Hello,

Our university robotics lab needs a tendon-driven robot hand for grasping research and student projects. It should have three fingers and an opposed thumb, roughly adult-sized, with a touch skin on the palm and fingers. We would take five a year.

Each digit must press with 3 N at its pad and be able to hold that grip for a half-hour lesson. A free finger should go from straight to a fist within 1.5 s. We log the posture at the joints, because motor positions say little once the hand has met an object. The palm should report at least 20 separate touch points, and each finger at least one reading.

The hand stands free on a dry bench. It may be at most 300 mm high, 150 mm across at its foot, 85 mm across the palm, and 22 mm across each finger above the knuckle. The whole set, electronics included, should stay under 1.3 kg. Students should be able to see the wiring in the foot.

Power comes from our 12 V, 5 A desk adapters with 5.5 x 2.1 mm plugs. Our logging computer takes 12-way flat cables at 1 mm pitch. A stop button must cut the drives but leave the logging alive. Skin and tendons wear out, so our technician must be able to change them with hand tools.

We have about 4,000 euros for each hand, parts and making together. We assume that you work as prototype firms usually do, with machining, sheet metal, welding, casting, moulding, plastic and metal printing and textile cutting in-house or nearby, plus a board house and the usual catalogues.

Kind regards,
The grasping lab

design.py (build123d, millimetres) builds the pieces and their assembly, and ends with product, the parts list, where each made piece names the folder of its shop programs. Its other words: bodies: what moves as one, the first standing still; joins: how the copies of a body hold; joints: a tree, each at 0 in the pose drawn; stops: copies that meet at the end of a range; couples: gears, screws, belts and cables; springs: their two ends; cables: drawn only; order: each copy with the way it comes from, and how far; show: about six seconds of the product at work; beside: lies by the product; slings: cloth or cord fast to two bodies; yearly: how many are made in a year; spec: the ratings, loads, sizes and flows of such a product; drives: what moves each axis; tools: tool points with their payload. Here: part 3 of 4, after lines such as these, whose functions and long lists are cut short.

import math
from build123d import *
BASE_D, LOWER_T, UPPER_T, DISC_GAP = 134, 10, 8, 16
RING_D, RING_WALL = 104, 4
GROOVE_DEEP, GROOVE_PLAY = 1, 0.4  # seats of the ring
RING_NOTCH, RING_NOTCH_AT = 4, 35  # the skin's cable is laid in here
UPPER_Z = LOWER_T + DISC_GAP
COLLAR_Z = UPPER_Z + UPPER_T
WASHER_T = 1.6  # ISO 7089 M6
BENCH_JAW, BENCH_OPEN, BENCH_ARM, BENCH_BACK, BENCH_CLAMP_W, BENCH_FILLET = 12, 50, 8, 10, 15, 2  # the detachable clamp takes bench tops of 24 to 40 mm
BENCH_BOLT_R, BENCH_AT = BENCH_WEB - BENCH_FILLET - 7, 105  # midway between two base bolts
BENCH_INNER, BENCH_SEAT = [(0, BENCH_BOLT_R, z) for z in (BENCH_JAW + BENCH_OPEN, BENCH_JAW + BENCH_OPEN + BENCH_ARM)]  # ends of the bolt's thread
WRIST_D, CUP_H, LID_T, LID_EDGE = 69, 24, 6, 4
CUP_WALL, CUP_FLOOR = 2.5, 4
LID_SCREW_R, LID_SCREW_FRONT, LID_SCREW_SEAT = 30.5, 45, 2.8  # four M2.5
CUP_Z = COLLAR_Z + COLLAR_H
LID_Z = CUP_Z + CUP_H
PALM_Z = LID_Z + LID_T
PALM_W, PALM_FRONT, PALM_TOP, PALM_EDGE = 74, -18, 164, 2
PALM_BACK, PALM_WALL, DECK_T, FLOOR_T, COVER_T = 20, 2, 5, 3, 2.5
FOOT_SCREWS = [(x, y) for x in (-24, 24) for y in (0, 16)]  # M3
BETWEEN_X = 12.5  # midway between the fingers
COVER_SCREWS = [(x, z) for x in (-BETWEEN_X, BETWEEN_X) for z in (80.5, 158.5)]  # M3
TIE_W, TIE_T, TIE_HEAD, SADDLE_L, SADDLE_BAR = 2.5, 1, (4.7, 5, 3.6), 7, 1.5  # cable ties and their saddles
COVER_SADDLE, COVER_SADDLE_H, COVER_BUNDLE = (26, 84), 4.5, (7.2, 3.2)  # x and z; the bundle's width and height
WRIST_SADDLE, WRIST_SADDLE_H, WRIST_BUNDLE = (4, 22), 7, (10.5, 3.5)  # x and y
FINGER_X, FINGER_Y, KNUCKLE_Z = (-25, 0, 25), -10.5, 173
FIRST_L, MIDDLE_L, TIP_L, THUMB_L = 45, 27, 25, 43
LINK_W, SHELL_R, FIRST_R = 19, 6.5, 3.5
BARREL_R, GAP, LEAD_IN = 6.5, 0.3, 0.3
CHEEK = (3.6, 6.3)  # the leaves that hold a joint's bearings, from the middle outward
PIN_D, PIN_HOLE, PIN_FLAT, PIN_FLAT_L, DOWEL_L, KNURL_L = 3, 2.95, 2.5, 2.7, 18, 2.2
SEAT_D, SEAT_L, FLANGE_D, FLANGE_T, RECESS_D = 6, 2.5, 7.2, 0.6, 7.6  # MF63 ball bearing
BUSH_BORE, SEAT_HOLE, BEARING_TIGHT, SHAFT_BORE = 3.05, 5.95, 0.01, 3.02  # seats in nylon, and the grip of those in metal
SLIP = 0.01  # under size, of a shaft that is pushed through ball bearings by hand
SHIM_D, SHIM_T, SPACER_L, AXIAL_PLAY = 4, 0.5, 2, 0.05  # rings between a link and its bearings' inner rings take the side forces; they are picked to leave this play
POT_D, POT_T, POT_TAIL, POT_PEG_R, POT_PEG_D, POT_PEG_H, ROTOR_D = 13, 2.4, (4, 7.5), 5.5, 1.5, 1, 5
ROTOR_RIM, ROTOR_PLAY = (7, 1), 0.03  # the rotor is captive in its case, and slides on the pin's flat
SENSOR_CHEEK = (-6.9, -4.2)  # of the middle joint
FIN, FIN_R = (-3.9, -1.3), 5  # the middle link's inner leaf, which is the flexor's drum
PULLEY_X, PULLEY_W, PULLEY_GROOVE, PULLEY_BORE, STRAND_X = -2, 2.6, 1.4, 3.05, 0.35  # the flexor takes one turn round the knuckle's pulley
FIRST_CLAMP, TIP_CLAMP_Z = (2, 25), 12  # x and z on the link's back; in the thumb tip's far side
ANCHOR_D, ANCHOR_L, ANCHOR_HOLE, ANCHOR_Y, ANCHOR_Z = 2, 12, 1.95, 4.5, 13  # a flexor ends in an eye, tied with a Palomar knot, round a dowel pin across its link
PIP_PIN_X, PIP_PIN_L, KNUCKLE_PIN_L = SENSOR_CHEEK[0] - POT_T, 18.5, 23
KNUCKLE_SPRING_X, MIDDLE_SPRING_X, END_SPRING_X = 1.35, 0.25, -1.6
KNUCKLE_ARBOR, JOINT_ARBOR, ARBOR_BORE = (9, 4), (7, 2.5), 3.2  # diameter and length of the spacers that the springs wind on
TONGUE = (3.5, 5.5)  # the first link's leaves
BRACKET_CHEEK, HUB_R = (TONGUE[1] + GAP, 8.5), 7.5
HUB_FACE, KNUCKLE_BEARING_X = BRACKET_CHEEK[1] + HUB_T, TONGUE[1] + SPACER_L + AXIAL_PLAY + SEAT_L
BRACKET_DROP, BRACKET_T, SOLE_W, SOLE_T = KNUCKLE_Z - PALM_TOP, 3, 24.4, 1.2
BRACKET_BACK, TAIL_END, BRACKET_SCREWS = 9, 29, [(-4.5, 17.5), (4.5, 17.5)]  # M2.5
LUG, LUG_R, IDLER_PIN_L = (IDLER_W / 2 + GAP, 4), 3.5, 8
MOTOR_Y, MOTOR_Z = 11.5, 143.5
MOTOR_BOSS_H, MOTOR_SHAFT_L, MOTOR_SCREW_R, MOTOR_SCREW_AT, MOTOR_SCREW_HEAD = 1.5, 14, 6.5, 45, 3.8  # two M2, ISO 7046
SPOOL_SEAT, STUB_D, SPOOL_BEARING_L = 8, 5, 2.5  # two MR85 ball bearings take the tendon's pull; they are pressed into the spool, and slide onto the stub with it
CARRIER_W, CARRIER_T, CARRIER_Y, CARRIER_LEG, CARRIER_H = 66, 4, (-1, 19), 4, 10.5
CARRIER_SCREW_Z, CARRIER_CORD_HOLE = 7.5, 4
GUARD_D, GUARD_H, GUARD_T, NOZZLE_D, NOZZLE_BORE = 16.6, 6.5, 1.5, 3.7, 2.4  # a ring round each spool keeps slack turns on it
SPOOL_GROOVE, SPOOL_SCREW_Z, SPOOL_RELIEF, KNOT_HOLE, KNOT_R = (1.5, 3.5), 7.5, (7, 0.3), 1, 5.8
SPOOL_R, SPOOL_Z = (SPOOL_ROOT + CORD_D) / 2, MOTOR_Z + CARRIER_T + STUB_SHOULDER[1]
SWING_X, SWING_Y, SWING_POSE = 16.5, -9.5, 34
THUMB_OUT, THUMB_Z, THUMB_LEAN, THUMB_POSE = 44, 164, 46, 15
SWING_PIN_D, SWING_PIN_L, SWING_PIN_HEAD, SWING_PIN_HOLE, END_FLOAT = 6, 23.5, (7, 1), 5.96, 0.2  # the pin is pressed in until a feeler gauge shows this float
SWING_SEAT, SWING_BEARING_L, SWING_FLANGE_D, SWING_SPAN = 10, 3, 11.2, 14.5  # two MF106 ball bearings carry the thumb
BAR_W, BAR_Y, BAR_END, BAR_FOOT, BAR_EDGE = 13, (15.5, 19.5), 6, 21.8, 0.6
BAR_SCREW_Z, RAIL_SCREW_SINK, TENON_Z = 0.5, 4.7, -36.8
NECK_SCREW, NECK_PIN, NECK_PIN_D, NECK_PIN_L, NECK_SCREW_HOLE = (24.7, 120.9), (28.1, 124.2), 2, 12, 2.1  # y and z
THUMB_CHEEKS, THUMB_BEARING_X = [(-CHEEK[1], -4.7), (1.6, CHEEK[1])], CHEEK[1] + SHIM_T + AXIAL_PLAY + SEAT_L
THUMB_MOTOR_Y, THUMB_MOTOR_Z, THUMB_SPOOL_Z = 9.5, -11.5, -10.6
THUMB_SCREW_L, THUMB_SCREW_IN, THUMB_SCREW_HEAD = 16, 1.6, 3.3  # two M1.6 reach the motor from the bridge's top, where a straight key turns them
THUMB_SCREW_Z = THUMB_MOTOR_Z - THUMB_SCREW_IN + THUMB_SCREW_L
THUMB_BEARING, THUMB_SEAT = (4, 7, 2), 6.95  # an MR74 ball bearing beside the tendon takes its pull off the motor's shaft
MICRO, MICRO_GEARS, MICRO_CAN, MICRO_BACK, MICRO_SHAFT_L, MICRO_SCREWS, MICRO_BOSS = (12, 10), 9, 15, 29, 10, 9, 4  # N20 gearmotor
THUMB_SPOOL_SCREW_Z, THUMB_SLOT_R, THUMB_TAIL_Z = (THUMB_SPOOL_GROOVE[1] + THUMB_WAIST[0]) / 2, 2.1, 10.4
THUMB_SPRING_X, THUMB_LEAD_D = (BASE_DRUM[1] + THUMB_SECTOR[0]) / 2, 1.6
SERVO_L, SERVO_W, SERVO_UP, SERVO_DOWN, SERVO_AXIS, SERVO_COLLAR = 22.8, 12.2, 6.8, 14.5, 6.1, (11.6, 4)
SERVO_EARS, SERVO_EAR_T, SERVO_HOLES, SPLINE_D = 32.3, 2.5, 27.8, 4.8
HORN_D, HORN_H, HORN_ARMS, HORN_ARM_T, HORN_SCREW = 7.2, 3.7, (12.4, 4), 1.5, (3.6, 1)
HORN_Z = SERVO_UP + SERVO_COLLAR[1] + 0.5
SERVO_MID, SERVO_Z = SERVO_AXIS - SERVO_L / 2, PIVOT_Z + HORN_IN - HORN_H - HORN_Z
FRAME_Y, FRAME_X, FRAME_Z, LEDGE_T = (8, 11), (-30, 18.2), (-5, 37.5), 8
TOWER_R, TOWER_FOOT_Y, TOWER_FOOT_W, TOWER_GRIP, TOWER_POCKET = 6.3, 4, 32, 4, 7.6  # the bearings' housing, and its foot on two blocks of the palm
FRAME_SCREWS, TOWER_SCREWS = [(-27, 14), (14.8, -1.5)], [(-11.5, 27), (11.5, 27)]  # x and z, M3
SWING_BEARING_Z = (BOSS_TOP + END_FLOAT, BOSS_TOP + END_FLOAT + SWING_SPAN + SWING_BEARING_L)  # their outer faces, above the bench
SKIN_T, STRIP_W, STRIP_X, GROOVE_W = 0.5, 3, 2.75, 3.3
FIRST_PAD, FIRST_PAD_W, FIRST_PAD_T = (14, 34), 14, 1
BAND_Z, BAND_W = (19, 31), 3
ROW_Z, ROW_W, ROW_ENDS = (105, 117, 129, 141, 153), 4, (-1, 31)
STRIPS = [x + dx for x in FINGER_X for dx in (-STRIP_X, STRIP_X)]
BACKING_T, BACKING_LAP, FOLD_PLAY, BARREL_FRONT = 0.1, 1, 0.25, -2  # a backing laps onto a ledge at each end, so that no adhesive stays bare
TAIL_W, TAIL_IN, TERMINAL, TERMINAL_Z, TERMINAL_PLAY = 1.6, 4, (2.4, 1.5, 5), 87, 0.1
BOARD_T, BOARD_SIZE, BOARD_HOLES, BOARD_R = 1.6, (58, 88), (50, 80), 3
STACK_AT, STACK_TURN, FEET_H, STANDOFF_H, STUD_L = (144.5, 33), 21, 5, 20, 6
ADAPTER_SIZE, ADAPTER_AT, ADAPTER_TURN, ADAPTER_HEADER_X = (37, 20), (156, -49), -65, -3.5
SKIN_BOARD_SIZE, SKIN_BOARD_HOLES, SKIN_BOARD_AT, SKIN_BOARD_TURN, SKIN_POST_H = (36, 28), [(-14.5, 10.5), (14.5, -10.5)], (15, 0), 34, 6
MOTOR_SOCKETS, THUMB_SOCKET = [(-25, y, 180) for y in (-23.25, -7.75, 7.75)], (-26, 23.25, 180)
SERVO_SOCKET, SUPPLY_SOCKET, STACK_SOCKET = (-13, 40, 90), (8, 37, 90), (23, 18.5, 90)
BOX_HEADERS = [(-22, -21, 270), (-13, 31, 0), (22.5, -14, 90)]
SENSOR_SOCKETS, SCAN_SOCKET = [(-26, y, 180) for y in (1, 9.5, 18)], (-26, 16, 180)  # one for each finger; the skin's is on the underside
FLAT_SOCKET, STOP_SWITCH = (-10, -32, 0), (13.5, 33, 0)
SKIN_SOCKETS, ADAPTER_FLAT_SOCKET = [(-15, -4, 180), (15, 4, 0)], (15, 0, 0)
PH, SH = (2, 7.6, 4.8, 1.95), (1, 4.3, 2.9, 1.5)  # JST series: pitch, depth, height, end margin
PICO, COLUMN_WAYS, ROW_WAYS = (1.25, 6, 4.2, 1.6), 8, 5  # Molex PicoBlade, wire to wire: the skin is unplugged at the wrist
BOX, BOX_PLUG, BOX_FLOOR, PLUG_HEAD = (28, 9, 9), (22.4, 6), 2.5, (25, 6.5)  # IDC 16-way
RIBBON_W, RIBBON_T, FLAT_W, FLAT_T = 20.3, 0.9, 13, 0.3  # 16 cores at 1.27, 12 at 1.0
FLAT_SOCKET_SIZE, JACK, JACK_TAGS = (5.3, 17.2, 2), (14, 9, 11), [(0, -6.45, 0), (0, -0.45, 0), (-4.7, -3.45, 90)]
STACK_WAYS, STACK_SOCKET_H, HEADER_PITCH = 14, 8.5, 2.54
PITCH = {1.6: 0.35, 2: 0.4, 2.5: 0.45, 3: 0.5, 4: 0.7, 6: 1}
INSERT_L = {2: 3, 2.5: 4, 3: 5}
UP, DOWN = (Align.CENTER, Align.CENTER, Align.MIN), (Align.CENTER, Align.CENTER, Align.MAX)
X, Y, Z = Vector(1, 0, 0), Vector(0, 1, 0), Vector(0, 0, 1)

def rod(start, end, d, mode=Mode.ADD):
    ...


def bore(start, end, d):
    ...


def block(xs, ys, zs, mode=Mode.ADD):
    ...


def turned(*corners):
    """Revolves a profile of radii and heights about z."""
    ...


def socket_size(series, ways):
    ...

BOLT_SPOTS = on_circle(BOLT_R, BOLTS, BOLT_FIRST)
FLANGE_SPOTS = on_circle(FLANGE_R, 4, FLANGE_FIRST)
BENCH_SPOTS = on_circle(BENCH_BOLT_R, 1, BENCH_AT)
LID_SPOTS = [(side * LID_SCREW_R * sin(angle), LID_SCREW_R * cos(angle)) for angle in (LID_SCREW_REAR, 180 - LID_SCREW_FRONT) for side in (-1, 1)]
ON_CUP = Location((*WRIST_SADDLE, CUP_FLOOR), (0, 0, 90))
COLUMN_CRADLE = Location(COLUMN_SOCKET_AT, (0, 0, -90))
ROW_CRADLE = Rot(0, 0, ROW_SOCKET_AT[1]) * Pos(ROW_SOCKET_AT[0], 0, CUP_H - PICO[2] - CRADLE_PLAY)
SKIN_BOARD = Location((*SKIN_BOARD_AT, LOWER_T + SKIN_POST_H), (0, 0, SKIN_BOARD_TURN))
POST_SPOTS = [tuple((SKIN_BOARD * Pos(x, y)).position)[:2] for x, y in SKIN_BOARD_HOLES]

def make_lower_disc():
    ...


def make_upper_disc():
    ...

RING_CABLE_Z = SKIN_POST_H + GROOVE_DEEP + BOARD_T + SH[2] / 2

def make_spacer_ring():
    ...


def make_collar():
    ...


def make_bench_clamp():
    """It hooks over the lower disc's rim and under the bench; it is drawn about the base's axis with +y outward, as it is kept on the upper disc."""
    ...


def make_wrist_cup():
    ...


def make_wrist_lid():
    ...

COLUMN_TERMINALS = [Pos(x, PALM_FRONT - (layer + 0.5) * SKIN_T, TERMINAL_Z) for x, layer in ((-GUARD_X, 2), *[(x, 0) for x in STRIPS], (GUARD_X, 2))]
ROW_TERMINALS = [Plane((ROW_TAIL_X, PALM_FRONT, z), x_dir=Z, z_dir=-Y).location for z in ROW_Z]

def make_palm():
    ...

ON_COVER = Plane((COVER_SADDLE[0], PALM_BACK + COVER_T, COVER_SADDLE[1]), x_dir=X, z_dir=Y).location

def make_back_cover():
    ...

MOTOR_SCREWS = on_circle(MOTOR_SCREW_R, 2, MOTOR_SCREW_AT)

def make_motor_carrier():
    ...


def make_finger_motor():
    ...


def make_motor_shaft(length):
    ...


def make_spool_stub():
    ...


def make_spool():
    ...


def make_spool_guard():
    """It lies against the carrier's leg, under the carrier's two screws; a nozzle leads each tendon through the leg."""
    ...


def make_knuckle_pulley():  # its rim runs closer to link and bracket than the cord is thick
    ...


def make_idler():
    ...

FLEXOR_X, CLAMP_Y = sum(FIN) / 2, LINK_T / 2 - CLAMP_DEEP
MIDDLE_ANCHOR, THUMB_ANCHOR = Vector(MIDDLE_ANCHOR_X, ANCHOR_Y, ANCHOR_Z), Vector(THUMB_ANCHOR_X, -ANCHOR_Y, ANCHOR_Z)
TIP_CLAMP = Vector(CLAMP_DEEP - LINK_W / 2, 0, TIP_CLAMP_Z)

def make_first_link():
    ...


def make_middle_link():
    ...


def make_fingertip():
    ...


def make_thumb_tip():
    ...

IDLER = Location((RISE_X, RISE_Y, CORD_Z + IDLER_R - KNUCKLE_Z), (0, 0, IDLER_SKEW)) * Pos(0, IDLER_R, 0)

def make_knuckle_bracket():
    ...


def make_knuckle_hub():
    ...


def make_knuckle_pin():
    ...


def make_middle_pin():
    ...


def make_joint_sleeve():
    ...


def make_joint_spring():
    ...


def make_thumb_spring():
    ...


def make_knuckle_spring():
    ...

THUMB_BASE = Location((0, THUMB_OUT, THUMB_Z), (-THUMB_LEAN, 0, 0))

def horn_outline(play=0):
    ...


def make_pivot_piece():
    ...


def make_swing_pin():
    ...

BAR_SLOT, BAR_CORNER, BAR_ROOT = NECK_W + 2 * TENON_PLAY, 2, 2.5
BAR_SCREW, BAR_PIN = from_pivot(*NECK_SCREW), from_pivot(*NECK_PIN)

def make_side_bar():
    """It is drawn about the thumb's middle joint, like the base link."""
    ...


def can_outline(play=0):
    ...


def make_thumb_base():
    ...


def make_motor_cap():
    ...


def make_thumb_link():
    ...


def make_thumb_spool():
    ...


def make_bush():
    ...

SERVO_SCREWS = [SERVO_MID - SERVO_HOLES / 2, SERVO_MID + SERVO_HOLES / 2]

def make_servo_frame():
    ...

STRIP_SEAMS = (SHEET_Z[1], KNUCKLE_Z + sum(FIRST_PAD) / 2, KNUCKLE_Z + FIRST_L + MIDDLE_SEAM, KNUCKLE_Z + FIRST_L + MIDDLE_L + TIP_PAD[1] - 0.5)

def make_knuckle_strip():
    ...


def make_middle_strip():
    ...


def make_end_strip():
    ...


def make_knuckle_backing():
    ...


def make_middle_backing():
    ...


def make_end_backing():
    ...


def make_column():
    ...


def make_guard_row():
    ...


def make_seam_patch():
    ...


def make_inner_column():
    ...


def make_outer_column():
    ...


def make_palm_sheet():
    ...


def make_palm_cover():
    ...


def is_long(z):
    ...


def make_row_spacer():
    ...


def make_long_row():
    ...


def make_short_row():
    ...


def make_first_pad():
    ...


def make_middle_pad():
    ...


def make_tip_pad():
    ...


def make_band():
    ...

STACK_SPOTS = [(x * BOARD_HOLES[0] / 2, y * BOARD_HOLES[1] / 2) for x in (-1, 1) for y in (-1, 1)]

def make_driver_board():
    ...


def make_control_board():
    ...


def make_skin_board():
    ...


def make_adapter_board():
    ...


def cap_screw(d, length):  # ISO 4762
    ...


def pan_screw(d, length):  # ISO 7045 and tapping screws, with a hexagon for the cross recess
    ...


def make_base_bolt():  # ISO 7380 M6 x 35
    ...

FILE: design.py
def countersunk_screw(d, length, head):
    with BuildPart() as part:
        turned((0, -length), (0.4 * d, -length), (d / 2, 0.1 * d - length), (d / 2, (d - head) / 2), (head / 2, 0), (0, 0))
        with BuildSketch():
            RegularPolygon(0.36 * d, 6)
        extrude(amount=-0.4 * d, mode=Mode.SUBTRACT)
    return part.part


def sleeve(outer, inner, z0, z1):
    with BuildPart() as part:
        rod((0, 0, z0), (0, 0, z1), outer)
        if inner:
            Hole(inner / 2)
    return part.part


def arbor(d, length):
    return sleeve(d, ARBOR_BORE, -length / 2, length / 2)


def insert(d):
    return sleeve(d + 1, d, -INSERT_L[d], 0)


def dowel(d, length):  # ISO 2338
    with BuildPart() as pin:
        Cylinder(d / 2, length, align=UP)
        chamfer(pin.edges().filter_by(GeomType.CIRCLE), d / 10)
    return pin.part


def knurled_pin(length):
    """The end that goes in last bites into the nylon; its knurl is drawn as a band"""
    with BuildPart() as pin:
        add(dowel(PIN_D, length))
        rod((0, 0, length - KNURL_L), (0, 0, length - PIN_D / 10), PIN_D + 0.04)
    return pin.part


def cable_tie(wide, high, bar=SADDLE_BAR):
    """Closed round a bundle that lies along x on z = 0, and round the bar under it."""
    with BuildPart() as tie:
        with BuildSketch(Plane.YZ):
            with Locations((0, (high - bar) / 2)):
                RectangleRounded(wide + 2 * TIE_T, high + bar + 2 * TIE_T, TIE_T)
                Rectangle(wide, high + bar, mode=Mode.SUBTRACT)
        extrude(amount=TIE_W / 2, both=True)
        with Locations((0, 0, high)):
            Box(*TIE_HEAD, align=UP)
    return tie.part


def ball_row(d, length, play=0):
    """The balls are drawn as a ridge on the inner ring"""
    rod((0, 0, -length / 2 - 0.5 - play), (0, 0, -length / 2 + 0.5 + play), d + 1 + play, Mode.SUBTRACT if play else Mode.ADD)


def inner_ring(hole, d, length):
    with BuildPart() as ring:
        Cylinder(d / 2, length, align=DOWN)
        ball_row(d, length)
        Hole(hole / 2)
    return ring.part


def flanged_ring(d, outer, flange, length):
    with BuildPart() as ring:
        Cylinder(outer / 2, length, align=DOWN)
        Cylinder(flange / 2, FLANGE_T, align=DOWN)
        Hole((d + 0.1) / 2)
        ball_row(d, length, 0.1)
    return ring.part


def make_potentiometer():
    with BuildPart() as pot:
        with BuildSketch():
            Circle(POT_D / 2)
            Rectangle(POT_TAIL[1], POT_TAIL[0], align=(Align.MIN, Align.CENTER))
            Circle(ROTOR_D / 2 + ROTOR_PLAY, mode=Mode.SUBTRACT)
        extrude(amount=POT_T)
        with Locations((0, 0, POT_T / 2)):
            Cylinder(ROTOR_RIM[0] / 2 + 2 * ROTOR_PLAY, ROTOR_RIM[1] + 2 * ROTOR_PLAY, mode=Mode.SUBTRACT)
        rod((POT_PEG_R, 0, 0), (POT_PEG_R, 0, -POT_PEG_H), POT_PEG_D)
    return pot.part


def make_pot_rotor():
    with BuildPart() as rotor:
        rod((0, 0, 0.1), (0, 0, POT_T), ROTOR_D)
        with Locations((0, 0, POT_T / 2)):
            Cylinder(ROTOR_RIM[0] / 2, ROTOR_RIM[1])
        with BuildSketch():
            Circle(SHAFT_BORE / 2)
            with Locations((PIN_FLAT - PIN_D / 2 + SLIP, 0)):
                Rectangle(PIN_D, PIN_D, align=(Align.MIN, Align.CENTER), mode=Mode.SUBTRACT)
        extrude(amount=POT_T, mode=Mode.SUBTRACT)
    return rotor.part


def make_skin_terminal():
    """The crimp with its heat-shrink sleeve, drawn as a block"""
    with BuildPart() as terminal:
        Box(*TERMINAL, align=DOWN)
        Box(TAIL_W, SKIN_T - 0.04, TAIL_IN, align=DOWN, mode=Mode.SUBTRACT)
    return terminal.part


def make_thumb_motor():
    end = -MICRO_GEARS - MICRO_CAN
    with BuildPart() as motor:
        Box(*MICRO, MICRO_GEARS, align=DOWN)
        Cylinder(MICRO_BOSS / 2, 0.8, align=UP)
        extrude(Plane.XY.offset(-MICRO_GEARS) * can_outline(), amount=MICRO_CAN, dir=-Z)
        rod((0, 0, end), (0, 0, -MICRO_BACK), 7.6)  # the encoder's magnet
        extrude(Plane.XY.offset(end - 1) * can_outline(), amount=1, dir=-Z)  # and its board
        Hole(PIN_D / 2 + 0.03, 5)
        with GridLocations(MICRO_SCREWS, 1, 2, 1):
            Hole(1.6 / 2, 2.2)
    return motor.part


def make_servo_case():
    with BuildPart() as case:
        with Locations((SERVO_MID, 0, (SERVO_UP - SERVO_DOWN) / 2)):
            Box(SERVO_L, SERVO_W, SERVO_UP + SERVO_DOWN)
        with BuildSketch():
            with Locations((SERVO_MID, 0)):
                RectangleRounded(SERVO_EARS, SERVO_W, 1)
            with Locations(*[(x, 0) for x in SERVO_SCREWS]):
                Circle(1.15, mode=Mode.SUBTRACT)
        extrude(amount=SERVO_EAR_T)
        with Locations((0, 0, SERVO_UP)):
            Cylinder(SERVO_COLLAR[0] / 2, SERVO_COLLAR[1], align=UP)
            with Locations((-6.6, 0)):
                Cylinder(2.8, SERVO_COLLAR[1], align=UP)
        bore((0, 0, SERVO_UP), (0, 0, HORN_Z), SPLINE_D + 0.06)
    return case.part


def make_servo_output():
    """The spline with its horn, whose arms are cut short, and the horn's screw."""
    top = HORN_Z + HORN_H
    with BuildPart() as output:
        rod((0, 0, SERVO_UP + 0.1), (0, 0, HORN_Z), SPLINE_D)
        rod((0, 0, HORN_Z), (0, 0, top), HORN_D)
        extrude(Plane.XY.offset(top) * horn_outline(), amount=-HORN_ARM_T)
        rod((0, 0, top), (0, 0, top + HORN_SCREW[1]), HORN_SCREW[0])
    return output.part


def standoff(d, flats, length, depth, stud=0):
    undercut = 1.5 * PITCH[d]
    with BuildPart() as post:
        Cylinder(0.59 * flats, length, align=UP)
        chamfer(post.edges().filter_by(GeomType.CIRCLE), 0.08 * flats)
        with BuildSketch():
            RegularPolygon(flats / 2, 6, major_radius=False, rotation=30)
        extrude(amount=length, mode=Mode.INTERSECT)
        bore((0, 0, length), (0, 0, length - depth), d)
        if stud:
            Cylinder(d / 2 - 0.65 * PITCH[d], undercut, align=DOWN)
            rod((0, 0, -undercut), (0, 0, -stud), d)
            chamfer(post.edges().group_by(Axis.Z)[0], 0.6 * PITCH[d])
    return post.part


def wire_socket(series, ways):
    """A side-entry socket on z = 0, with its mouth toward +x."""
    deep, wide, high = socket_size(series, ways)
    with BuildPart() as socket:
        Box(deep, wide, high, align=UP)
        block((1 - deep / 2, deep), (0.5 - wide / 2, wide / 2 - 0.5), (0.5, high - 0.5), Mode.SUBTRACT)
        block((1 - deep / 2, deep), (-1, 1), (0.5, high), Mode.SUBTRACT)  # keyway
    return socket.part


def wire_plug(series, ways):
    deep, wide, high = socket_size(series, ways)
    with BuildPart() as plug:
        block((1 - deep / 2, deep / 2 + 1.5), (0.48 - wide / 2, wide / 2 - 0.48), (0.5, high - 0.5))
        block((1 - deep / 2, deep / 2 + 1.5), (-0.9, 0.9), (0.5, high))  # key
    return plug.part


def make_box_header():
    with BuildPart() as header:
        Box(*BOX, align=UP)
        with Locations((0, 0, BOX_FLOOR)):
            Box(*BOX_PLUG, BOX[2], align=UP, mode=Mode.SUBTRACT)
        block((-2.2, 2.2), (-BOX[1], 0), (BOX_FLOOR, BOX[2]), Mode.SUBTRACT)  # keyway
    return header.part


RIBBON_Z, FLAT_Z = BOX[2] + PLUG_HEAD[1] / 2, FLAT_SOCKET_SIZE[2] / 2


def make_ribbon_plug():
    with BuildPart() as plug:
        with Locations((0, 0, BOX_FLOOR)):
            Box(BOX_PLUG[0], BOX_PLUG[1] + 0.04, BOX[2] - BOX_FLOOR, align=UP)
        block((-1.9, 1.9), (-BOX_PLUG[1] / 2 - 1, 0), (BOX_FLOOR, BOX[2]))  # key
        with Locations((0, 0, RIBBON_Z)):
            Box(PLUG_HEAD[0], BOX_PLUG[1], PLUG_HEAD[1])
            Box(RIBBON_W, BOX[1], RIBBON_T, mode=Mode.SUBTRACT)
    return plug.part


def make_flat_socket():
    with BuildPart() as socket:
        Box(*FLAT_SOCKET_SIZE, align=UP)
        block((0, FLAT_SOCKET_SIZE[0]), (0.02 - FLAT_W / 2, FLAT_W / 2 - 0.02), (FLAT_Z - FLAT_T / 2, FLAT_Z + FLAT_T / 2), Mode.SUBTRACT)
    return socket.part


def make_stack_socket():
    with BuildPart() as socket:
        Box(STACK_WAYS * HEADER_PITCH, 2 * HEADER_PITCH, STACK_SOCKET_H, align=UP)
        with Locations((0, 0, 2)):
            with GridLocations(HEADER_PITCH, HEADER_PITCH, STACK_WAYS, 2):
                Box(0.7, 0.7, STACK_SOCKET_H, align=UP, mode=Mode.SUBTRACT)
    return socket.part


def make_stack_header():
    with BuildPart() as header:
        Box(STACK_WAYS * HEADER_PITCH, 2 * HEADER_PITCH, 2.5, align=DOWN)
        with GridLocations(HEADER_PITCH, HEADER_PITCH, STACK_WAYS, 2):
            Box(0.64, 0.64, STANDOFF_H - 3, align=DOWN)
    return header.part


JACK_Z = 6.5


def make_supply_socket():
    with BuildPart() as jack:
        Box(*JACK, align=UP)
        bore((-2, 0, JACK_Z), (JACK[0], 0, JACK_Z), 5.5)
    return jack.part


def make_supply_plug():
    with BuildPart() as plug:
        rod((-2, 0, JACK_Z), (JACK[0] / 2, 0, JACK_Z), 5.54)
        rod((JACK[0] / 2, 0, JACK_Z), (JACK[0] / 2 + 18, 0, JACK_Z), 9)
    return plug.part


def make_stop_switch():
    with BuildPart() as switch:
        Box(9.8, 9.2, 7, align=UP)
        Cylinder(4.5, 12, align=UP)
    return switch.part


# ---------------------------------------------------------------- Where the pieces stand


def facing(origin, z_dir, x_dir=None):
    return Plane(origin, x_dir=x_dir, z_dir=z_dir).location


def on_board(board, x, y, turn):
    return board * Location((x, y, BOARD_T), (0, 0, turn))


def under_board(board, x, y, turn):
    return board * Location((x, y, 0), (0, 0, turn)) * Rot(180, 0, 0)


def spot(place, point=(0, 0, 0)):
    return (place * Pos(Vector(point))).position


def aim(place, direction):
    return spot(place, direction) - spot(place)


KNUCKLES = [Pos(x, FINGER_Y, KNUCKLE_Z) for x in FINGER_X]
MIDDLES = [k * Pos(0, 0, FIRST_L) for k in KNUCKLES]
ENDS = [m * Pos(0, 0, MIDDLE_L) for m in MIDDLES]
MOTORS = [Pos(x, MOTOR_Y, MOTOR_Z) for x in FINGER_X]
SPOOLS = [Location((x, MOTOR_Y, SPOOL_Z), (0, 0, 90)) for x in FINGER_X]
SPOOL_BEARINGS = [s * Pos(0, 0, z) for s in SPOOLS for z in (0, SPOOL_BEARING_L)]
SERVO = Pos(SWING_X, SWING_Y, SERVO_Z)
SWING = Location((SWING_X, SWING_Y, 0), (0, 0, 180 + SWING_POSE))
BASE = SWING * THUMB_BASE
THUMB_MIDDLE = BASE * Rot(THUMB_POSE, 0, 0)
THUMB_END = THUMB_MIDDLE * Location((0, 0, THUMB_L), (THUMB_POSE, 0, 0))
THUMB_MOTOR = BASE * Pos(0, THUMB_MOTOR_Y, THUMB_MOTOR_Z)
THUMB_SPOOL = BASE * Location((0, THUMB_MOTOR_Y, THUMB_SPOOL_Z), (0, 0, -90))

BEARINGS = [place * facing((x, 0, 0), X * math.copysign(1, x)) for k, m, e in zip(KNUCKLES, MIDDLES, ENDS)
            for place, x in ((k, -KNUCKLE_BEARING_X), (k, KNUCKLE_BEARING_X), (m, SENSOR_CHEEK[0]), (m, CHEEK[1]), (e, -CHEEK[1]), (e, CHEEK[1]))]
BEARINGS += [BASE * facing((side * THUMB_BEARING_X, 0, 0), X * side) for side in (-1, 1)]
SPACERS = [k * facing((side * TONGUE[1], 0, 0), X * side) for k in KNUCKLES for side in (-1, 1)]
SHIMS = [m * facing((FIN[0], 0, 0), -X) for m in MIDDLES] + [THUMB_MIDDLE * facing((side * CHEEK[1], 0, 0), X * side) for side in (-1, 1)]
SWING_BEARINGS = [facing((SWING_X, SWING_Y, z), way) for z, way in zip(SWING_BEARING_Z, (-Z, Z))]
POTS = [place for k, m in zip(KNUCKLES, MIDDLES) for place in (k * facing((HUB_FACE, 0, 0), X, Y), m * facing((SENSOR_CHEEK[0], 0, 0), -X, -Z))]
THUMB_POT = facing((-LINK_W / 2, 0, 0), -X, -Z)  # on the side that faces away from the palm
PIN_END = Pos(0, 0, POT_T - KNUCKLE_PIN_L)
CLAMPS = [k * facing((FIRST_CLAMP[0], CLAMP_Y, FIRST_CLAMP[1]), Y) for k in KNUCKLES] + [THUMB_END * facing(TIP_CLAMP, -X)]
ANCHORS = [m * facing(MIDDLE_ANCHOR, -X) for m in MIDDLES] + [THUMB_MIDDLE * facing(THUMB_ANCHOR, -X)]
KNUCKLE_SPRINGS = [k * Pos(KNUCKLE_SPRING_X, 0, 0) for k in KNUCKLES]
JOINT_SPRINGS = [place for m, e in zip(MIDDLES, ENDS) for place in (m * Pos(MIDDLE_SPRING_X, 0, 0), e * Pos(END_SPRING_X, 0, 0))]
THUMB_SPRINGS = [BASE * Pos(THUMB_SPRING_X, 0, 0), THUMB_MIDDLE * Pos(-END_SPRING_X, 0, THUMB_L)]
BUSHES = [THUMB_END * facing((side * CHEEK[1], 0, 0), X * side) for side in (-1, 1)]

FOOT_INSERTS = [Pos(x, y, PALM_Z) for x, y in FOOT_SCREWS]
FRAME_INSERTS = [SERVO * facing((x, FRAME_Y[0], z), Y) for x, z in FRAME_SCREWS]
TOWER_INSERTS = [SERVO * facing((x, TOWER_FOOT_Y, z), Y) for x, z in TOWER_SCREWS]
CARRIER_INSERTS = [facing((x, CARRIER_Y[0], MOTOR_Z + CARRIER_SCREW_Z), Y) for x in (-BETWEEN_X, BETWEEN_X)]
COVER_INSERTS = [facing((x, PALM_BACK, z), Y) for x, z in COVER_SCREWS]
LID_INSERTS = [Pos(x, y, LID_Z) for x, y in LID_SPOTS]
DECK_INSERTS = [k * Pos(x, y, -BRACKET_DROP) for k in KNUCKLES for x, y in BRACKET_SCREWS]
RING_EXIT, SKIN_CABLE_D = Location((0, 0, LOWER_T - GROOVE_DEEP + RING_CABLE_Z), (0, 0, RING_NOTCH_AT)), 3
COVER_TIE, WRIST_TIE = ON_COVER * Pos(0, 0, COVER_SADDLE_H), Pos(0, 0, CUP_Z) * ON_CUP * Pos(0, 0, WRIST_SADDLE_H)
RING_TIE = RING_EXIT * Pos(RING_D / 2 - RING_WALL - TIE_HEAD[0] / 2 - GAP, 0, -SKIN_CABLE_D / 2)  # a stop on the skin's cable, inside the ring


def on_palm(x=0, z=0, layer=0):
    return facing((x, PALM_FRONT - layer * SKIN_T, z), -Y, X)


STACK = Location((*STACK_AT, 0), (0, 0, STACK_TURN))
DRIVER = STACK * Pos(0, 0, FEET_H)
CONTROL = DRIVER * Pos(0, 0, BOARD_T + STANDOFF_H)
ADAPTER = Location((*ADAPTER_AT, BOX[2] + PLUG_HEAD[1]), (0, 0, ADAPTER_TURN))
HEADERS = [on_board(CONTROL, *at) for at in BOX_HEADERS] + [ADAPTER * Location((ADAPTER_HEADER_X, 0, 0), (180, 0, 0))]
RIBBON_PLUGS = [HEADERS[k] for k in (0, 1, 3)]
MOTOR_PLUGS = [on_board(DRIVER, *at) for at in MOTOR_SOCKETS]
SENSOR_PLUGS = [on_board(CONTROL, *at) for at in SENSOR_SOCKETS]
SIGNAL_PLUGS = [under_board(CONTROL, *SCAN_SOCKET)] + [on_board(SKIN_BOARD, *at) for at in SKIN_SOCKETS]
FLAT_SOCKETS = [on_board(CONTROL, *FLAT_SOCKET), on_board(ADAPTER, *ADAPTER_FLAT_SOCKET)]
COLUMN_PLUG, ROW_PLUG = (Pos(0, 0, CUP_Z) * place for place in (COLUMN_CRADLE, ROW_CRADLE))
THUMB_PLUG, SERVO_PLUG, SUPPLY_PLUG = (on_board(DRIVER, *at) for at in (THUMB_SOCKET, SERVO_SOCKET, SUPPLY_SOCKET))


def station(place, middle, wide, way):
    """A flat cable's section: its middle, the direction across it and the one along it."""
    way, wide = aim(place, way).normalized(), aim(place, wide)
    return Plane(spot(place, middle), x_dir=wide - way * wide.dot(way), z_dir=way)


BENCH = Location()
BENCH_CLAMP = Location((0, 0, COLLAR_Z), (0, 0, BENCH_AT - 90))
RIBBON_WAY = [station(HEADERS[1], (0, 20, RIBBON_Z + 5), -X, (0, -1, -0.4)), *[station(HEADERS[1], (0, y, RIBBON_Z), -X, -Y) for y in (4, -4)],
              station(CONTROL, (-7, 2, RIBBON_Z + 2), (-1, 0, -0.5), -Y), station(CONTROL, (-9, -15, RIBBON_Z + 2), (-0.5, 0.7, -0.6), (-1, -1, 0)),
              *[station(HEADERS[0], (0, y, RIBBON_Z), -X, -Y) for y in (4, -4)], station(BENCH, (101, -2, 38), Y, (-1, -0.1, -0.4)), station(BENCH, (88, -3, 25), Y, -Z),
              station(BENCH, (99, -14, 10), (0.4, 1, 0), (1, -0.8, -0.5)), station(BENCH, (128, -44, 4), (0.3, 1, 0), (1, -0.6, -0.1)), *[station(HEADERS[3], (0, y, RIBBON_Z), -X, -Y) for y in (4, -4)]]
LONG_FLAT_WAY = [*[station(FLAT_SOCKETS[0], (x, 0, FLAT_Z), Y, X) for x in (0, 4)], station(CONTROL, (16, -38, 7), Y, (1, -0.3, 0.1)), station(CONTROL, (34, -45, 7), (0.4, 1, 0), (1, -0.7, -0.2)),
                 station(BENCH, (199, -26, 24), (1, 0.5, 0), (0.3, -1, -0.7)), station(BENCH, (203, -56, 4), X, (0, -1, -0.4)), station(BENCH, (199, -84, 0.5), X, -Y)]
SHORT_FLAT_WAY = [*[station(FLAT_SOCKETS[1], (x, 0, FLAT_Z), Y, X) for x in (0, 4)], station(BENCH, (166, -84, 16), X, (0, -1, -0.25)),
                  station(BENCH, (161, -106, 7), (1, -0.3, 0), (-0.4, -1, -0.4)), station(BENCH, (148, -130, 0.5), (1, -0.5, 0), (-0.5, -1, 0))]


def make_flat_cable(way, width, thickness):
    sections, run = [way[0]], [0]
    for a, b in zip(way, way[1:]):
        path = Edge.make_spline([a.origin, b.origin], [a.z_dir, b.z_dir])
        steps = max(round(path.length / 1.5), 3)
        for t in [(k + 1) / steps for k in range(steps)]:
            sections.append(station(BENCH, path @ t, a.x_dir + (b.x_dir - a.x_dir) * t * t * (3 - 2 * t), path % t))
            run.append(run[-1] + path.length / steps)
    corners = [[s.from_local_coords((u * width / 2, v * thickness / 2)) for s in sections] for u, v in ((1, 1), (-1, 1), (-1, -1), (1, -1))]
    edges = [Edge.make_spline(points, parameters=run) for points in corners]
    sides = [Face.make_surface_from_curves(a, b) for a, b in zip(edges, edges[1:] + edges[:1])]
    with BuildPart() as flat:
        add(Solid(Shell(sides + [Face(Wire.make_polygon([points[k] for points in corners])) for k in (0, -1)])))
    return flat.part


def copies(shape, places):
    return [place * shape for place in places]


def set_screw(place, z, d, length):
    """ISO 4026, with its tip on the motor shaft's flat."""
    return place * facing((PIN_FLAT - PIN_D / 2 + length, 0, z), X) * sleeve(d, 0, -length, 0)


if __name__ == "__main__":
    fingertip = make_fingertip()
    assembly = Compound(children=[
        make_lower_disc(),  # Lower disc-1
        Pos(0, 0, LOWER_T - GROOVE_DEEP) * make_spacer_ring(),  # Spacer ring-1
        Pos(0, 0, UPPER_Z) * make_upper_disc(),  # Upper disc-1
        *copies(sleeve(12, 6.4, 0, WASHER_T), [Pos(x, y, COLLAR_Z) for x, y in BOLT_SPOTS]),  # Base washer
        *copies(make_base_bolt(), [Pos(x, y, COLLAR_Z + WASHER_T) for x, y in BOLT_SPOTS] + [BENCH_CLAMP * Pos(0, BENCH_BOLT_R, BENCH_JAW)]),  # Base bolt
        BENCH_CLAMP * make_bench_clamp(),  # Bench clamp-1
        Pos(0, 0, COLLAR_Z) * make_collar(),  # Collar-1
        Pos(0, 0, CUP_Z) * make_wrist_cup(),  # Wrist cup-1
        *copies(cap_screw(4, 22), [Pos(x, y, CUP_Z + CUP_FLOOR) for x, y in FLANGE_SPOTS]),  # Wrist screw
        Pos(0, 0, LID_Z) * make_wrist_lid(),  # Wrist lid-1
        *copies(insert(2.5), LID_INSERTS + DECK_INSERTS),  # Small insert
        *copies(cap_screw(2.5, 8), [p * Pos(0, 0, LID_T - LID_SCREW_SEAT) for p in LID_INSERTS] + [p * Pos(0, 0, BRACKET_T) for p in DECK_INSERTS]),  # Small screw
        make_palm(),  # Palm-1
        make_back_cover(),  # Back cover-1
        *copies(insert(3), FOOT_INSERTS + FRAME_INSERTS + TOWER_INSERTS + CARRIER_INSERTS + COVER_INSERTS),  # Insert
        *copies(cap_screw(3, 8), [p * Pos(0, 0, FLOOR_T) for p in FOOT_INSERTS]),  # Cap screw
        *copies(pan_screw(3, 6), [p * Pos(0, 0, COVER_T) for p in COVER_INSERTS] + [CONTROL * Pos(x, y, BOARD_T) for x, y in STACK_SPOTS]),  # Pan screw
        *copies(pan_screw(3, 8), [p * Pos(0, 0, FRAME_Y[1] - FRAME_Y[0]) for p in FRAME_INSERTS] + [p * Pos(0, 0, TOWER_GRIP) for p in TOWER_INSERTS]),  # Frame screw
        Pos(0, 0, MOTOR_Z) * make_motor_carrier(),  # Motor carrier-1
        Pos(0, 0, MOTOR_Z) * make_spool_guard(),  # Spool guard-1
        *copies(cap_screw(3, 10), [p * Pos(0, 0, CARRIER_LEG + GUARD_T) for p in CARRIER_INSERTS]),  # Carrier screw
        *copies(make_finger_motor(), MOTORS),  # Finger motor
        *copies(make_motor_shaft(MOTOR_SHAFT_L), [m * Rot(0, 0, 90) for m in MOTORS]),  # Finger motor shaft
        *copies(countersunk_screw(2, 8, MOTOR_SCREW_HEAD), [m * Pos(x, y, CARRIER_T - 0.1) for m in MOTORS for x, y in MOTOR_SCREWS]),  # Motor screw
        *copies(make_spool_stub(), [m * Pos(0, 0, CARRIER_T) for m in MOTORS]),  # Spool stub
        *copies(sleeve(SPOOL_SEAT, 6.5, 0, SPOOL_BEARING_L), SPOOL_BEARINGS),  # Spool bearing outer ring
        *copies(sleeve(6.4, STUB_D, 0, SPOOL_BEARING_L), SPOOL_BEARINGS),  # Spool bearing inner ring
        *copies(make_spool(), SPOOLS),  # Spool
        *[set_screw(s, SPOOL_SCREW_Z, 2.5, 4) for s in SPOOLS],  # Spool set screw
        *copies(make_knuckle_bracket(), KNUCKLES),  # Knuckle bracket
        *copies(make_knuckle_hub(), [k * facing((side * BRACKET_CHEEK[1], 0, 0), X * side, Y) for k in KNUCKLES for side in (-1, 1)]),  # Knuckle hub
        *copies(make_idler(), [k * IDLER * facing((0, 0, 0), X) for k in KNUCKLES]),  # Idler
        *copies(knurled_pin(IDLER_PIN_L), [k * IDLER * facing((-IDLER_PIN_L / 2, 0, 0), X) for k in KNUCKLES]),  # Idler pin
        *copies(make_first_link(), KNUCKLES),  # First link
        *copies(make_middle_link(), MIDDLES),  # Middle link
        *copies(fingertip, ENDS[:2]),  # White fingertip
        ENDS[2] * fingertip,  # Tan fingertip-1
        *copies(flanged_ring(4.1, SEAT_D, FLANGE_D, SEAT_L), BEARINGS),  # Bearing outer ring
        *copies(inner_ring(PIN_D, 4.1, SEAT_L), BEARINGS),  # Bearing inner ring
        *copies(make_knuckle_pin(), [k * facing((HUB_FACE, 0, 0), X, Y) * PIN_END for k in KNUCKLES] + [THUMB_MIDDLE * THUMB_POT * PIN_END]),  # Knuckle pin
        *copies(make_middle_pin(), [m * facing((PIP_PIN_X + PIP_PIN_L, 0, 0), -X, -Z) for m in MIDDLES]),  # Middle pin
        *copies(knurled_pin(DOWEL_L), [p * facing((-DOWEL_L / 2, 0, 0), X) for p in (*ENDS, THUMB_END)]),  # Joint pin
        *copies(make_potentiometer(), POTS + [BASE * THUMB_POT]),  # Angle sensor
        *copies(make_pot_rotor(), POTS + [THUMB_MIDDLE * THUMB_POT]),  # Angle sensor rotor
        *copies(make_knuckle_pulley(), [k * facing((PULLEY_X, 0, 0), X) for k in KNUCKLES]),  # Knuckle pulley
        *copies(make_knuckle_spring(), KNUCKLE_SPRINGS),  # Knuckle spring
        *copies(arbor(*KNUCKLE_ARBOR), [s * facing((0, 0, 0), X) for s in KNUCKLE_SPRINGS]),  # Spring arbor
        *copies(make_joint_spring(), JOINT_SPRINGS),  # Joint spring
        *copies(make_thumb_spring(), THUMB_SPRINGS),  # Thumb spring
        *copies(arbor(*JOINT_ARBOR), [s * facing((0, 0, 0), X) for s in JOINT_SPRINGS[1::2] + THUMB_SPRINGS]),  # Joint arbor
        *copies(make_joint_sleeve(), [m * facing((FIN[1], 0, 0), X) for m in MIDDLES]),  # Joint sleeve
        *copies(sleeve(SHIM_D, BUSH_BORE, 0, SPACER_L), SPACERS),  # Knuckle spacer
        *copies(sleeve(SHIM_D, BUSH_BORE, 0, SHIM_T), SHIMS),  # Shim
        *copies(dowel(ANCHOR_D, ANCHOR_L), ANCHORS),  # Anchor pin
        *copies(pan_screw(2.2, 6.5), CLAMPS),  # Clamp screw
        SERVO * make_servo_frame(),  # Servo frame-1
        SERVO * make_servo_case(),  # Servo-1
        SWING * Pos(0, 0, SERVO_Z) * make_servo_output(),  # Servo horn-1
        *copies(pan_screw(2.2, 9.5), [SERVO * facing((x, 0, 0), -Z) for x in SERVO_SCREWS]),  # Servo screw
        SWING * make_pivot_piece(),  # Pivot piece-1
        *copies(flanged_ring(7.6, SWING_SEAT, SWING_FLANGE_D, SWING_BEARING_L), SWING_BEARINGS),  # Swing bearing outer ring
        *copies(inner_ring(SWING_PIN_D, 7.6, SWING_BEARING_L), SWING_BEARINGS),  # Swing bearing inner ring
        SWING_BEARINGS[1] * make_swing_pin(),  # Swing pin-1
        BASE * make_side_bar(),  # Side bar-1

        SWING * facing((BAR_W / 2 - 0.1, *NECK_SCREW), X) * countersunk_screw(2, 12, MOTOR_SCREW_HEAD),  # Bar screw-1
        SWING * facing((-NECK_PIN_L / 2, *NECK_PIN), X) * dowel(NECK_PIN_D, NECK_PIN_L),  # Bar pin-1
        BASE * make_thumb_base(),  # Thumb base-1
        BASE * make_motor_cap(),  # Motor cap-1
        BASE * facing((0, BAR_Y[1] - 0.1, BAR_SCREW_Z), Y) * countersunk_screw(2, 6, 4.5),  # Rail screw-1
        THUMB_MOTOR * make_thumb_motor(),  # Thumb motor-1
        THUMB_MOTOR * Rot(0, 0, -90) * make_motor_shaft(MICRO_SHAFT_L),  # Thumb motor shaft-1
        *copies(cap_screw(1.6, THUMB_SCREW_L), [BASE * Pos(side * MICRO_SCREWS / 2, THUMB_MOTOR_Y, THUMB_SCREW_Z) for side in (-1, 1)]),  # Thumb motor screw
        THUMB_SPOOL * sleeve(THUMB_BEARING[1], 5.6, 0, THUMB_BEARING[2]),  # Thumb bearing outer ring-1
        THUMB_SPOOL * sleeve(5.5, THUMB_BEARING[0], 0, THUMB_BEARING[2]),  # Thumb bearing inner ring-1
        THUMB_SPOOL * make_thumb_spool(),  # Thumb spool-1
        set_screw(THUMB_SPOOL, THUMB_SPOOL_SCREW_Z, 1.6, 2),  # Thumb set screw-1
        THUMB_MIDDLE * make_thumb_link(),  # Thumb link-1
        THUMB_END * make_thumb_tip(),  # Thumb tip-1
        *copies(make_bush(), BUSHES),  # Bush
        *copies(make_knuckle_strip(), [on_palm(x) for x in STRIPS]),  # Knuckle strip
        *copies(make_middle_strip(), [on_palm(x) for x in STRIPS]),  # Middle strip
        *copies(make_end_strip(), [on_palm(x) for x in STRIPS]),  # End strip
        *copies(make_knuckle_backing(), [on_palm(x, KNUCKLE_Z, -BACKING_T / SKIN_T) for x in FINGER_X]),  # Knuckle backing
        *copies(make_middle_backing(), [on_palm(x, KNUCKLE_Z + FIRST_L, -BACKING_T / SKIN_T) for x in FINGER_X]),  # Middle backing
        *copies(make_end_backing(), [on_palm(x, KNUCKLE_Z + FIRST_L + MIDDLE_L, -BACKING_T / SKIN_T) for x in FINGER_X]),  # End backing
        *copies(make_column(), [on_palm(x) for x in STRIPS[:4]]),  # Column
        on_palm() * make_inner_column(),  # Inner column-1
        on_palm() * make_outer_column(),  # Outer column-1
        *copies(make_seam_patch(), [on_palm(x, z, -1) for z in STRIP_SEAMS[:3] for x in STRIPS]),  # Seam patch
        on_palm(layer=1) * make_palm_sheet(),  # Palm sheet-1
        *copies(make_long_row(), [on_palm(z=z, layer=2) for z in ROW_Z if is_long(z)]),  # Long row
        *copies(make_short_row(), [on_palm(z=z, layer=2) for z in ROW_Z if not is_long(z)]),  # Short row
        on_palm(layer=2) * make_guard_row(),  # Guard row-1
        *copies(make_skin_terminal(), COLUMN_TERMINALS + ROW_TERMINALS),  # Skin terminal
        on_palm(layer=2) * make_row_spacer(),  # Row spacer-1
        on_palm(layer=3) * make_palm_cover(),  # Palm cover-1
        *copies(make_first_pad(), [on_palm(x, KNUCKLE_Z + sum(FIRST_PAD) / 2, 1) for x in FINGER_X]),  # First pad
        *copies(make_middle_pad(), MIDDLES),  # Middle pad
        *copies(make_tip_pad(), ENDS),  # Tip pad
        *copies(make_band(), [k * Pos(0, 0, z) for k in KNUCKLES for z in BAND_Z]),  # Band
        *copies(standoff(2.5, 5, SKIN_POST_H, 4.5, STUD_L), [Pos(x, y, LOWER_T) for x, y in POST_SPOTS]),  # Skin board post
        SKIN_BOARD * make_skin_board(),  # Skin board-1
        *copies(pan_screw(2.5, 5), [SKIN_BOARD * Pos(x, y, BOARD_T) for x, y in SKIN_BOARD_HOLES]),  # Skin board screw
        *copies(standoff(3, 5.5, FEET_H, FEET_H), [STACK * Pos(x, y) for x, y in STACK_SPOTS]),  # Foot
        DRIVER * make_driver_board(),  # Driver board-1
        *copies(standoff(3, 5.5, STANDOFF_H, STUD_L, STUD_L), [DRIVER * Pos(x, y, BOARD_T) for x, y in STACK_SPOTS]),  # Standoff
        CONTROL * make_control_board(),  # Control board-1
        ADAPTER * make_adapter_board(),  # Adapter board-1
        on_board(DRIVER, *STACK_SOCKET) * make_stack_socket(),  # Stack socket-1
        on_board(CONTROL, *STACK_SOCKET) * Pos(0, 0, -BOARD_T) * make_stack_header(),  # Stack header-1
        *copies(wire_socket(PH, 6), MOTOR_PLUGS),  # Motor socket
        *copies(wire_plug(PH, 6), MOTOR_PLUGS),  # Motor plug
        THUMB_PLUG * wire_socket(SH, 8),  # Thumb socket-1
        THUMB_PLUG * wire_plug(SH, 8),  # Thumb plug-1
        *copies(wire_socket(SH, 4), SENSOR_PLUGS),  # Sensor socket
        *copies(wire_plug(SH, 4), SENSOR_PLUGS),  # Sensor plug
        SERVO_PLUG * wire_socket(PH, 3),  # Servo socket-1
        SERVO_PLUG * wire_plug(PH, 3),  # Servo plug-1
        *copies(wire_socket(SH, 12), SIGNAL_PLUGS),  # Signal socket
        *copies(wire_plug(SH, 12), SIGNAL_PLUGS),  # Signal plug
        COLUMN_PLUG * wire_socket(PICO, COLUMN_WAYS),  # Column socket-1
        COLUMN_PLUG * wire_plug(PICO, COLUMN_WAYS),  # Column plug-1
        ROW_PLUG * wire_socket(PICO, ROW_WAYS),  # Row socket-1
        ROW_PLUG * wire_plug(PICO, ROW_WAYS),  # Row plug-1
        SUPPLY_PLUG * make_supply_socket(),  # Supply socket-1
        SUPPLY_PLUG * make_supply_plug(),  # Supply plug-1
        *copies(make_box_header(), HEADERS),  # Box header
        *copies(make_ribbon_plug(), RIBBON_PLUGS),  # Ribbon plug
        *copies(make_flat_socket(), FLAT_SOCKETS),  # Flat cable socket
        make_flat_cable(RIBBON_WAY, RIBBON_W, RIBBON_T),  # Ribbon-1
        make_flat_cable(LONG_FLAT_WAY, FLAT_W, FLAT_T),  # Long flat cable-1
        make_flat_cable(SHORT_FLAT_WAY, FLAT_W, FLAT_T),  # Short flat cable-1
        on_board(CONTROL, *STOP_SWITCH) * make_stop_switch(),  # Stop switch-1
        COVER_TIE * cable_tie(*COVER_BUNDLE),  # Cover tie-1
        WRIST_TIE * cable_tie(*WRIST_BUNDLE),  # Wrist tie-1
        RING_TIE * cable_tie(SKIN_CABLE_D, SKIN_CABLE_D, 0),  # Ring tie-1
    ])


# ---------------------------------------------------------------- The product

FINGERS = ("ring", "middle", "index")
STRIP_KINDS = ("Knuckle", "Middle", "End")
TIPS = ("White fingertip-1", "White fingertip-2", "Tan fingertip-1")
WHITE, TAN, GREY, DARK, BLACK, FABRIC = "#e9e4d8 plastic", "#dca85e plastic", "#85807a plastic", "#4a4a47 plastic", "#1b1b1d plastic", "#e0d8cc fabric"
WHITE_PAINT = "#e9e4d8 paint"


def n(piece, *numbers):
    return [f"{piece}-{k}" for k in numbers]


def first(piece, count, after=0):
    return n(piece, *range(after + 1, after + count + 1))


def made(name, material, finish, folder=None, **more):
    return {name: {"folder": folder or name.lower().replace(" ", "_"), "material": material, "finish": finish, **more}}


def unit(name, bought, material, finish, grams, **more):
    return {name: {"bought": bought, "material": material, "finish": finish, "grams": grams, **more}}


def thread(d, start, end, male=False, pitch=None):
    return {"male": male, "d": d, "pitch": pitch or PITCH[d], "from": list(start), "to": list(end)}


def tapped(d, spots, top, bottom):
    return [thread(d, (x, y, top), (x, y, bottom)) for x, y in spots]


FINGER_MOTOR = "coreless planetary gear motor 16 mm, 12 V, 13.3 ohm, 200:1, 45 rpm, 0.4 N m at 0.26 A, 0.6 N m peak at 0.38 A, with Hall encoder"
THUMB_GEARMOTOR = "micro metal gear motor N20 high power, 12 V, 16 ohm, 380:1, 85 rpm, 0.09 N m at 0.2 A, 0.16 N m peak at 0.3 A, with Hall encoder"
SERVO_NAME = "digital micro servo 23 x 12, coreless, steel gears, 8.4 V 1.8 A, 0.9 N m"
JOINT_BEARING, SPOOL_BEARING = "flanged ball bearing MF63ZZ 3 x 6 x 2.5", "ball bearing MR85ZZ 5 x 8 x 2.5"
SWING_BEARING, THUMB_BEARING_NAME = "flanged ball bearing MF106ZZ 6 x 10 x 3", "ball bearing MR74 4 x 7 x 2"
POT_NAME = "hollow-shaft potentiometer 10 k, 13 mm, sliding 3 mm D bore"

PIECES = {
    **made("Lower disc", "acrylic", "clear", threads=tapped(6, BOLT_SPOTS, LOWER_T, 0) + tapped(2.5, POST_SPOTS, LOWER_T, 0)),
    **made("Upper disc", "acrylic", "clear", threads=tapped(4, FLANGE_SPOTS, UPPER_T, 0) + tapped(6, BENCH_SPOTS, UPPER_T, 0)),
    **made("Spacer ring", "acrylic", "clear"),
    **made("Collar", "acrylic", "clear"),
    **made("Bench clamp", "aluminium 6061-T6", "aluminium", threads=[thread(6, BENCH_SEAT, BENCH_INNER)]),
    **{k: v for name in ("Wrist cup", "Wrist lid", "Palm", "Back cover", "Servo frame", "Spool guard") for k, v in made(name, "PA12", WHITE).items()},
    **made("Pivot piece", "aluminium 6061-T6", WHITE_PAINT),
    **made("Side bar", "aluminium 6061-T6", WHITE_PAINT, threads=[thread(2, (-BAR_SLOT / 2, *BAR_SCREW), (-BAR_W / 2, *BAR_SCREW))]),
    **made("Knuckle bracket", "PA12", BLACK),
    **made("First link", "PA12", GREY),
    **made("Middle link", "PA12", TAN),
    **made("White fingertip", "PA12", WHITE, "fingertip"),
    **made("Tan fingertip", "PA12", TAN, "fingertip"),
    **made("Thumb link", "PA12", TAN),
    **made("Thumb tip", "PA12", TAN),
    **made("Thumb base", "PA12", DARK),
    **made("Motor cap", "PA12", DARK),
    **made("Motor carrier", "aluminium 6061-T6", "aluminium"),
    **made("Spool", "aluminium 6061-T6", "aluminium"),
    **made("Idler", "brass C360", "brass"),
    **made("Knuckle pulley", "brass C360", "brass"),
    **made("Swing pin", "stainless steel 303", "stainless steel"),
    **made("Spool stub", "stainless steel 303", "stainless steel"),
    **made("Knuckle hub", "stainless steel 303", "stainless steel"),
    **made("Knuckle pin", "stainless steel 303", "stainless steel"),
    **made("Middle pin", "stainless steel 303", "stainless steel"),
    **made("Thumb spool", "brass C360", "brass"),
    **made("Bush", "brass C360", "brass"),
    **made("Joint sleeve", "brass C360", "brass"),
    **{k: v for name in ("Knuckle spring", "Joint spring", "Thumb spring") for k, v in made(name, "spring steel", "steel").items()},
    **{k: v for name in ("Knuckle strip", "Middle strip", "End strip", "Column", "Inner column", "Outer column", "Guard row", "Seam patch", "Palm sheet", "Row spacer", "First pad", "Middle pad", "Tip pad", "Band")
       for k, v in made(name, "fabric", FABRIC).items()},
    **{k: v for name in ("Palm cover", "Knuckle backing", "Middle backing", "End backing") for k, v in made(name, "fabric", "clear").items()},
    **made("Long row", "fabric", "#bfb6aa fabric"),
    **made("Short row", "fabric", "#bfb6aa fabric"),
    **{k: v for name in ("Driver board", "Control board", "Skin board", "Adapter board") for k, v in made(name, "FR4", "#1f6b45 plastic").items()},
    "Base bolt": {"bought": "ISO7380 M6x35", "finish": "zinc steel"},
    "Base washer": {"bought": "ISO7089 M6"},
    "Wrist screw": {"bought": "ISO4762 M4x22"},
    "Small insert": {"bought": "INSERT M2.5x4"},
    "Small screw": {"bought": "ISO4762 M2.5x8", "finish": "blackened steel"},
    "Insert": {"bought": "INSERT M3x5"},
    "Cap screw": {"bought": "ISO4762 M3x8"},
    "Carrier screw": {"bought": "ISO4762 M3x10"},
    "Pan screw": {"bought": "ISO7045 M3x6"},
    "Frame screw": {"bought": "ISO7045 M3x8"},
    "Thumb motor screw": {"bought": "ISO4762 M1.6x16", "finish": "blackened steel"},
    "Skin board screw": {"bought": "ISO7045 M2.5x5"},
    "Spool set screw": {"bought": "ISO4026 M2.5x4"},
    "Thumb set screw": {"bought": "ISO4026 M1.6x2"},
    "Clamp screw": {"bought": "TAPPING 2.2x6.5"},
    "Servo screw": {"bought": "TAPPING 2.2x9.5"},
    "Anchor pin": {"bought": "ISO2338 2x12"},
    **unit("Knuckle spacer", "inner ring spacer for miniature bearings 3 x 4 x 2, stainless", "stainless steel 303", "stainless steel", 0.08),
    **unit("Shim", "shim ring for miniature bearings 3 x 4 x 0.5, stainless", "stainless steel 303", "stainless steel", 0.02),
    **unit("Bar screw", "countersunk screw ISO 7046 M2 x 12", "steel", "blackened steel", 0.3, threads=[thread(2, (0, 0, -0.9), (0, 0, -12), True)]),
    **unit("Idler pin", "hardened and ground pin 3 x 8, one end knurled", "steel", "steel", 0.44),
    **unit("Joint pin", "hardened and ground pin 3 x 18, one end knurled", "steel", "steel", 1),
    **unit("Bar pin", "grooved pin 2 x 12, ISO 8740", "steel", "steel", 0.3),
    **unit("Motor screw", "countersunk screw ISO 7046 M2 x 8", "steel", "steel", 0.2, threads=[thread(2, (0, 0, -0.9), (0, 0, -8), True)]),
    **unit("Spring arbor", "nylon spacer 3.2 x 9 x 4", "PA6", BLACK, 0.25),
    **unit("Joint arbor", "nylon spacer 3.2 x 7 x 2.5", "PA6", BLACK, 0.09),
    **{k: v for name, bundle in (("Cover tie", "the leads"), ("Wrist tie", "the motor cables"), ("Ring tie", "the skin's cable"))
       for k, v in unit(name, f"cable tie 2.5 x 100, nylon, 80 N, round {bundle}", "pa66", WHITE, 0.2).items()},
    **unit("Rail screw", "thread-forming countersunk screw for plastics 2 x 6", "steel", "blackened steel", 0.2, threads=[thread(2, (0, 0, -1.3), (0, 0, -6), True, -0.8)]),
    **unit("Finger motor", FINGER_MOTOR, "steel", "steel", 44, threads=tapped(2, MOTOR_SCREWS, 0, -4.6)),
    **unit("Finger motor shaft", FINGER_MOTOR, "steel", "steel", 1),
    **unit("Thumb motor", THUMB_GEARMOTOR, "steel", "zinc steel", 10.5, threads=tapped(1.6, [(-MICRO_SCREWS / 2, 0), (MICRO_SCREWS / 2, 0)], 0, -2.2)),
    **unit("Thumb motor shaft", THUMB_GEARMOTOR, "steel", "steel", 1),
    **unit("Servo", SERVO_NAME, "pa6, glass-filled", "black plastic", 20),
    **unit("Servo horn", SERVO_NAME, "aluminium 6061-T6", "aluminium", 1.5),
    **unit("Bearing outer ring", JOINT_BEARING, "steel", "steel", 0.25),
    **unit("Bearing inner ring", JOINT_BEARING, "steel", "steel", 0.1),
    **unit("Spool bearing outer ring", SPOOL_BEARING, "steel", "steel", 0.25),
    **unit("Spool bearing inner ring", SPOOL_BEARING, "steel", "steel", 0.15),
    **unit("Angle sensor", POT_NAME, "PBT", BLACK, 0.5),
    **unit("Angle sensor rotor", POT_NAME, "pom", DARK, 0.05),
    **unit("Swing bearing outer ring", SWING_BEARING, "steel", "steel", 0.45),
    **unit("Swing bearing inner ring", SWING_BEARING, "steel", "steel", 0.3),
    **unit("Thumb bearing outer ring", THUMB_BEARING_NAME, "steel", "steel", 0.14),
    **unit("Thumb bearing inner ring", THUMB_BEARING_NAME, "steel", "steel", 0.1),
    **unit("Foot", "hexagon standoff M3 x 5, female-female, 5.5 across flats, brass", "brass", "brass", 0.88, threads=[thread(3, (0, 0, z), (0, 0, FEET_H / 2)) for z in (0, FEET_H)]),
    **unit("Standoff", "male-female hexagon standoff M3 x 20 + 6, 5.5 across flats, brass", "brass", "brass", 4.45,
           threads=[thread(3, (0, 0, -0.75), (0, 0, -STUD_L), True), *tapped(3, [(0, 0)], STANDOFF_H, STANDOFF_H - STUD_L)]),
    **unit("Skin board post", "male-female hexagon standoff M2.5 x 6 + 6, 5 across flats, brass", "brass", "brass", 1.15,
           threads=[thread(2.5, (0, 0, -0.675), (0, 0, -STUD_L), True), *tapped(2.5, [(0, 0)], SKIN_POST_H, 1.5)]),
    **unit("Stack socket", "pin header, female 2x14, 2.54 mm pitch, 8.5 mm high", "PBT", BLACK, 1.8),
    **unit("Stack header", "stacking pin header 2x14, 2.54 mm pitch, 17 mm", "brass", "brass", 2),
    **unit("Motor socket", "JST PH connector, board side, 6-way, 2 A", "PA6", BLACK, 0.5),
    **unit("Motor plug", "JST PH plug, 6-way, 2 A", "PA6", BLACK, 0.3),
    **unit("Thumb socket", "JST SH connector, board side, 8-way, 1 A", "PA6", BLACK, 0.2),
    **unit("Thumb plug", "JST SH plug, 8-way, 1 A", "PA6", BLACK, 0.1),
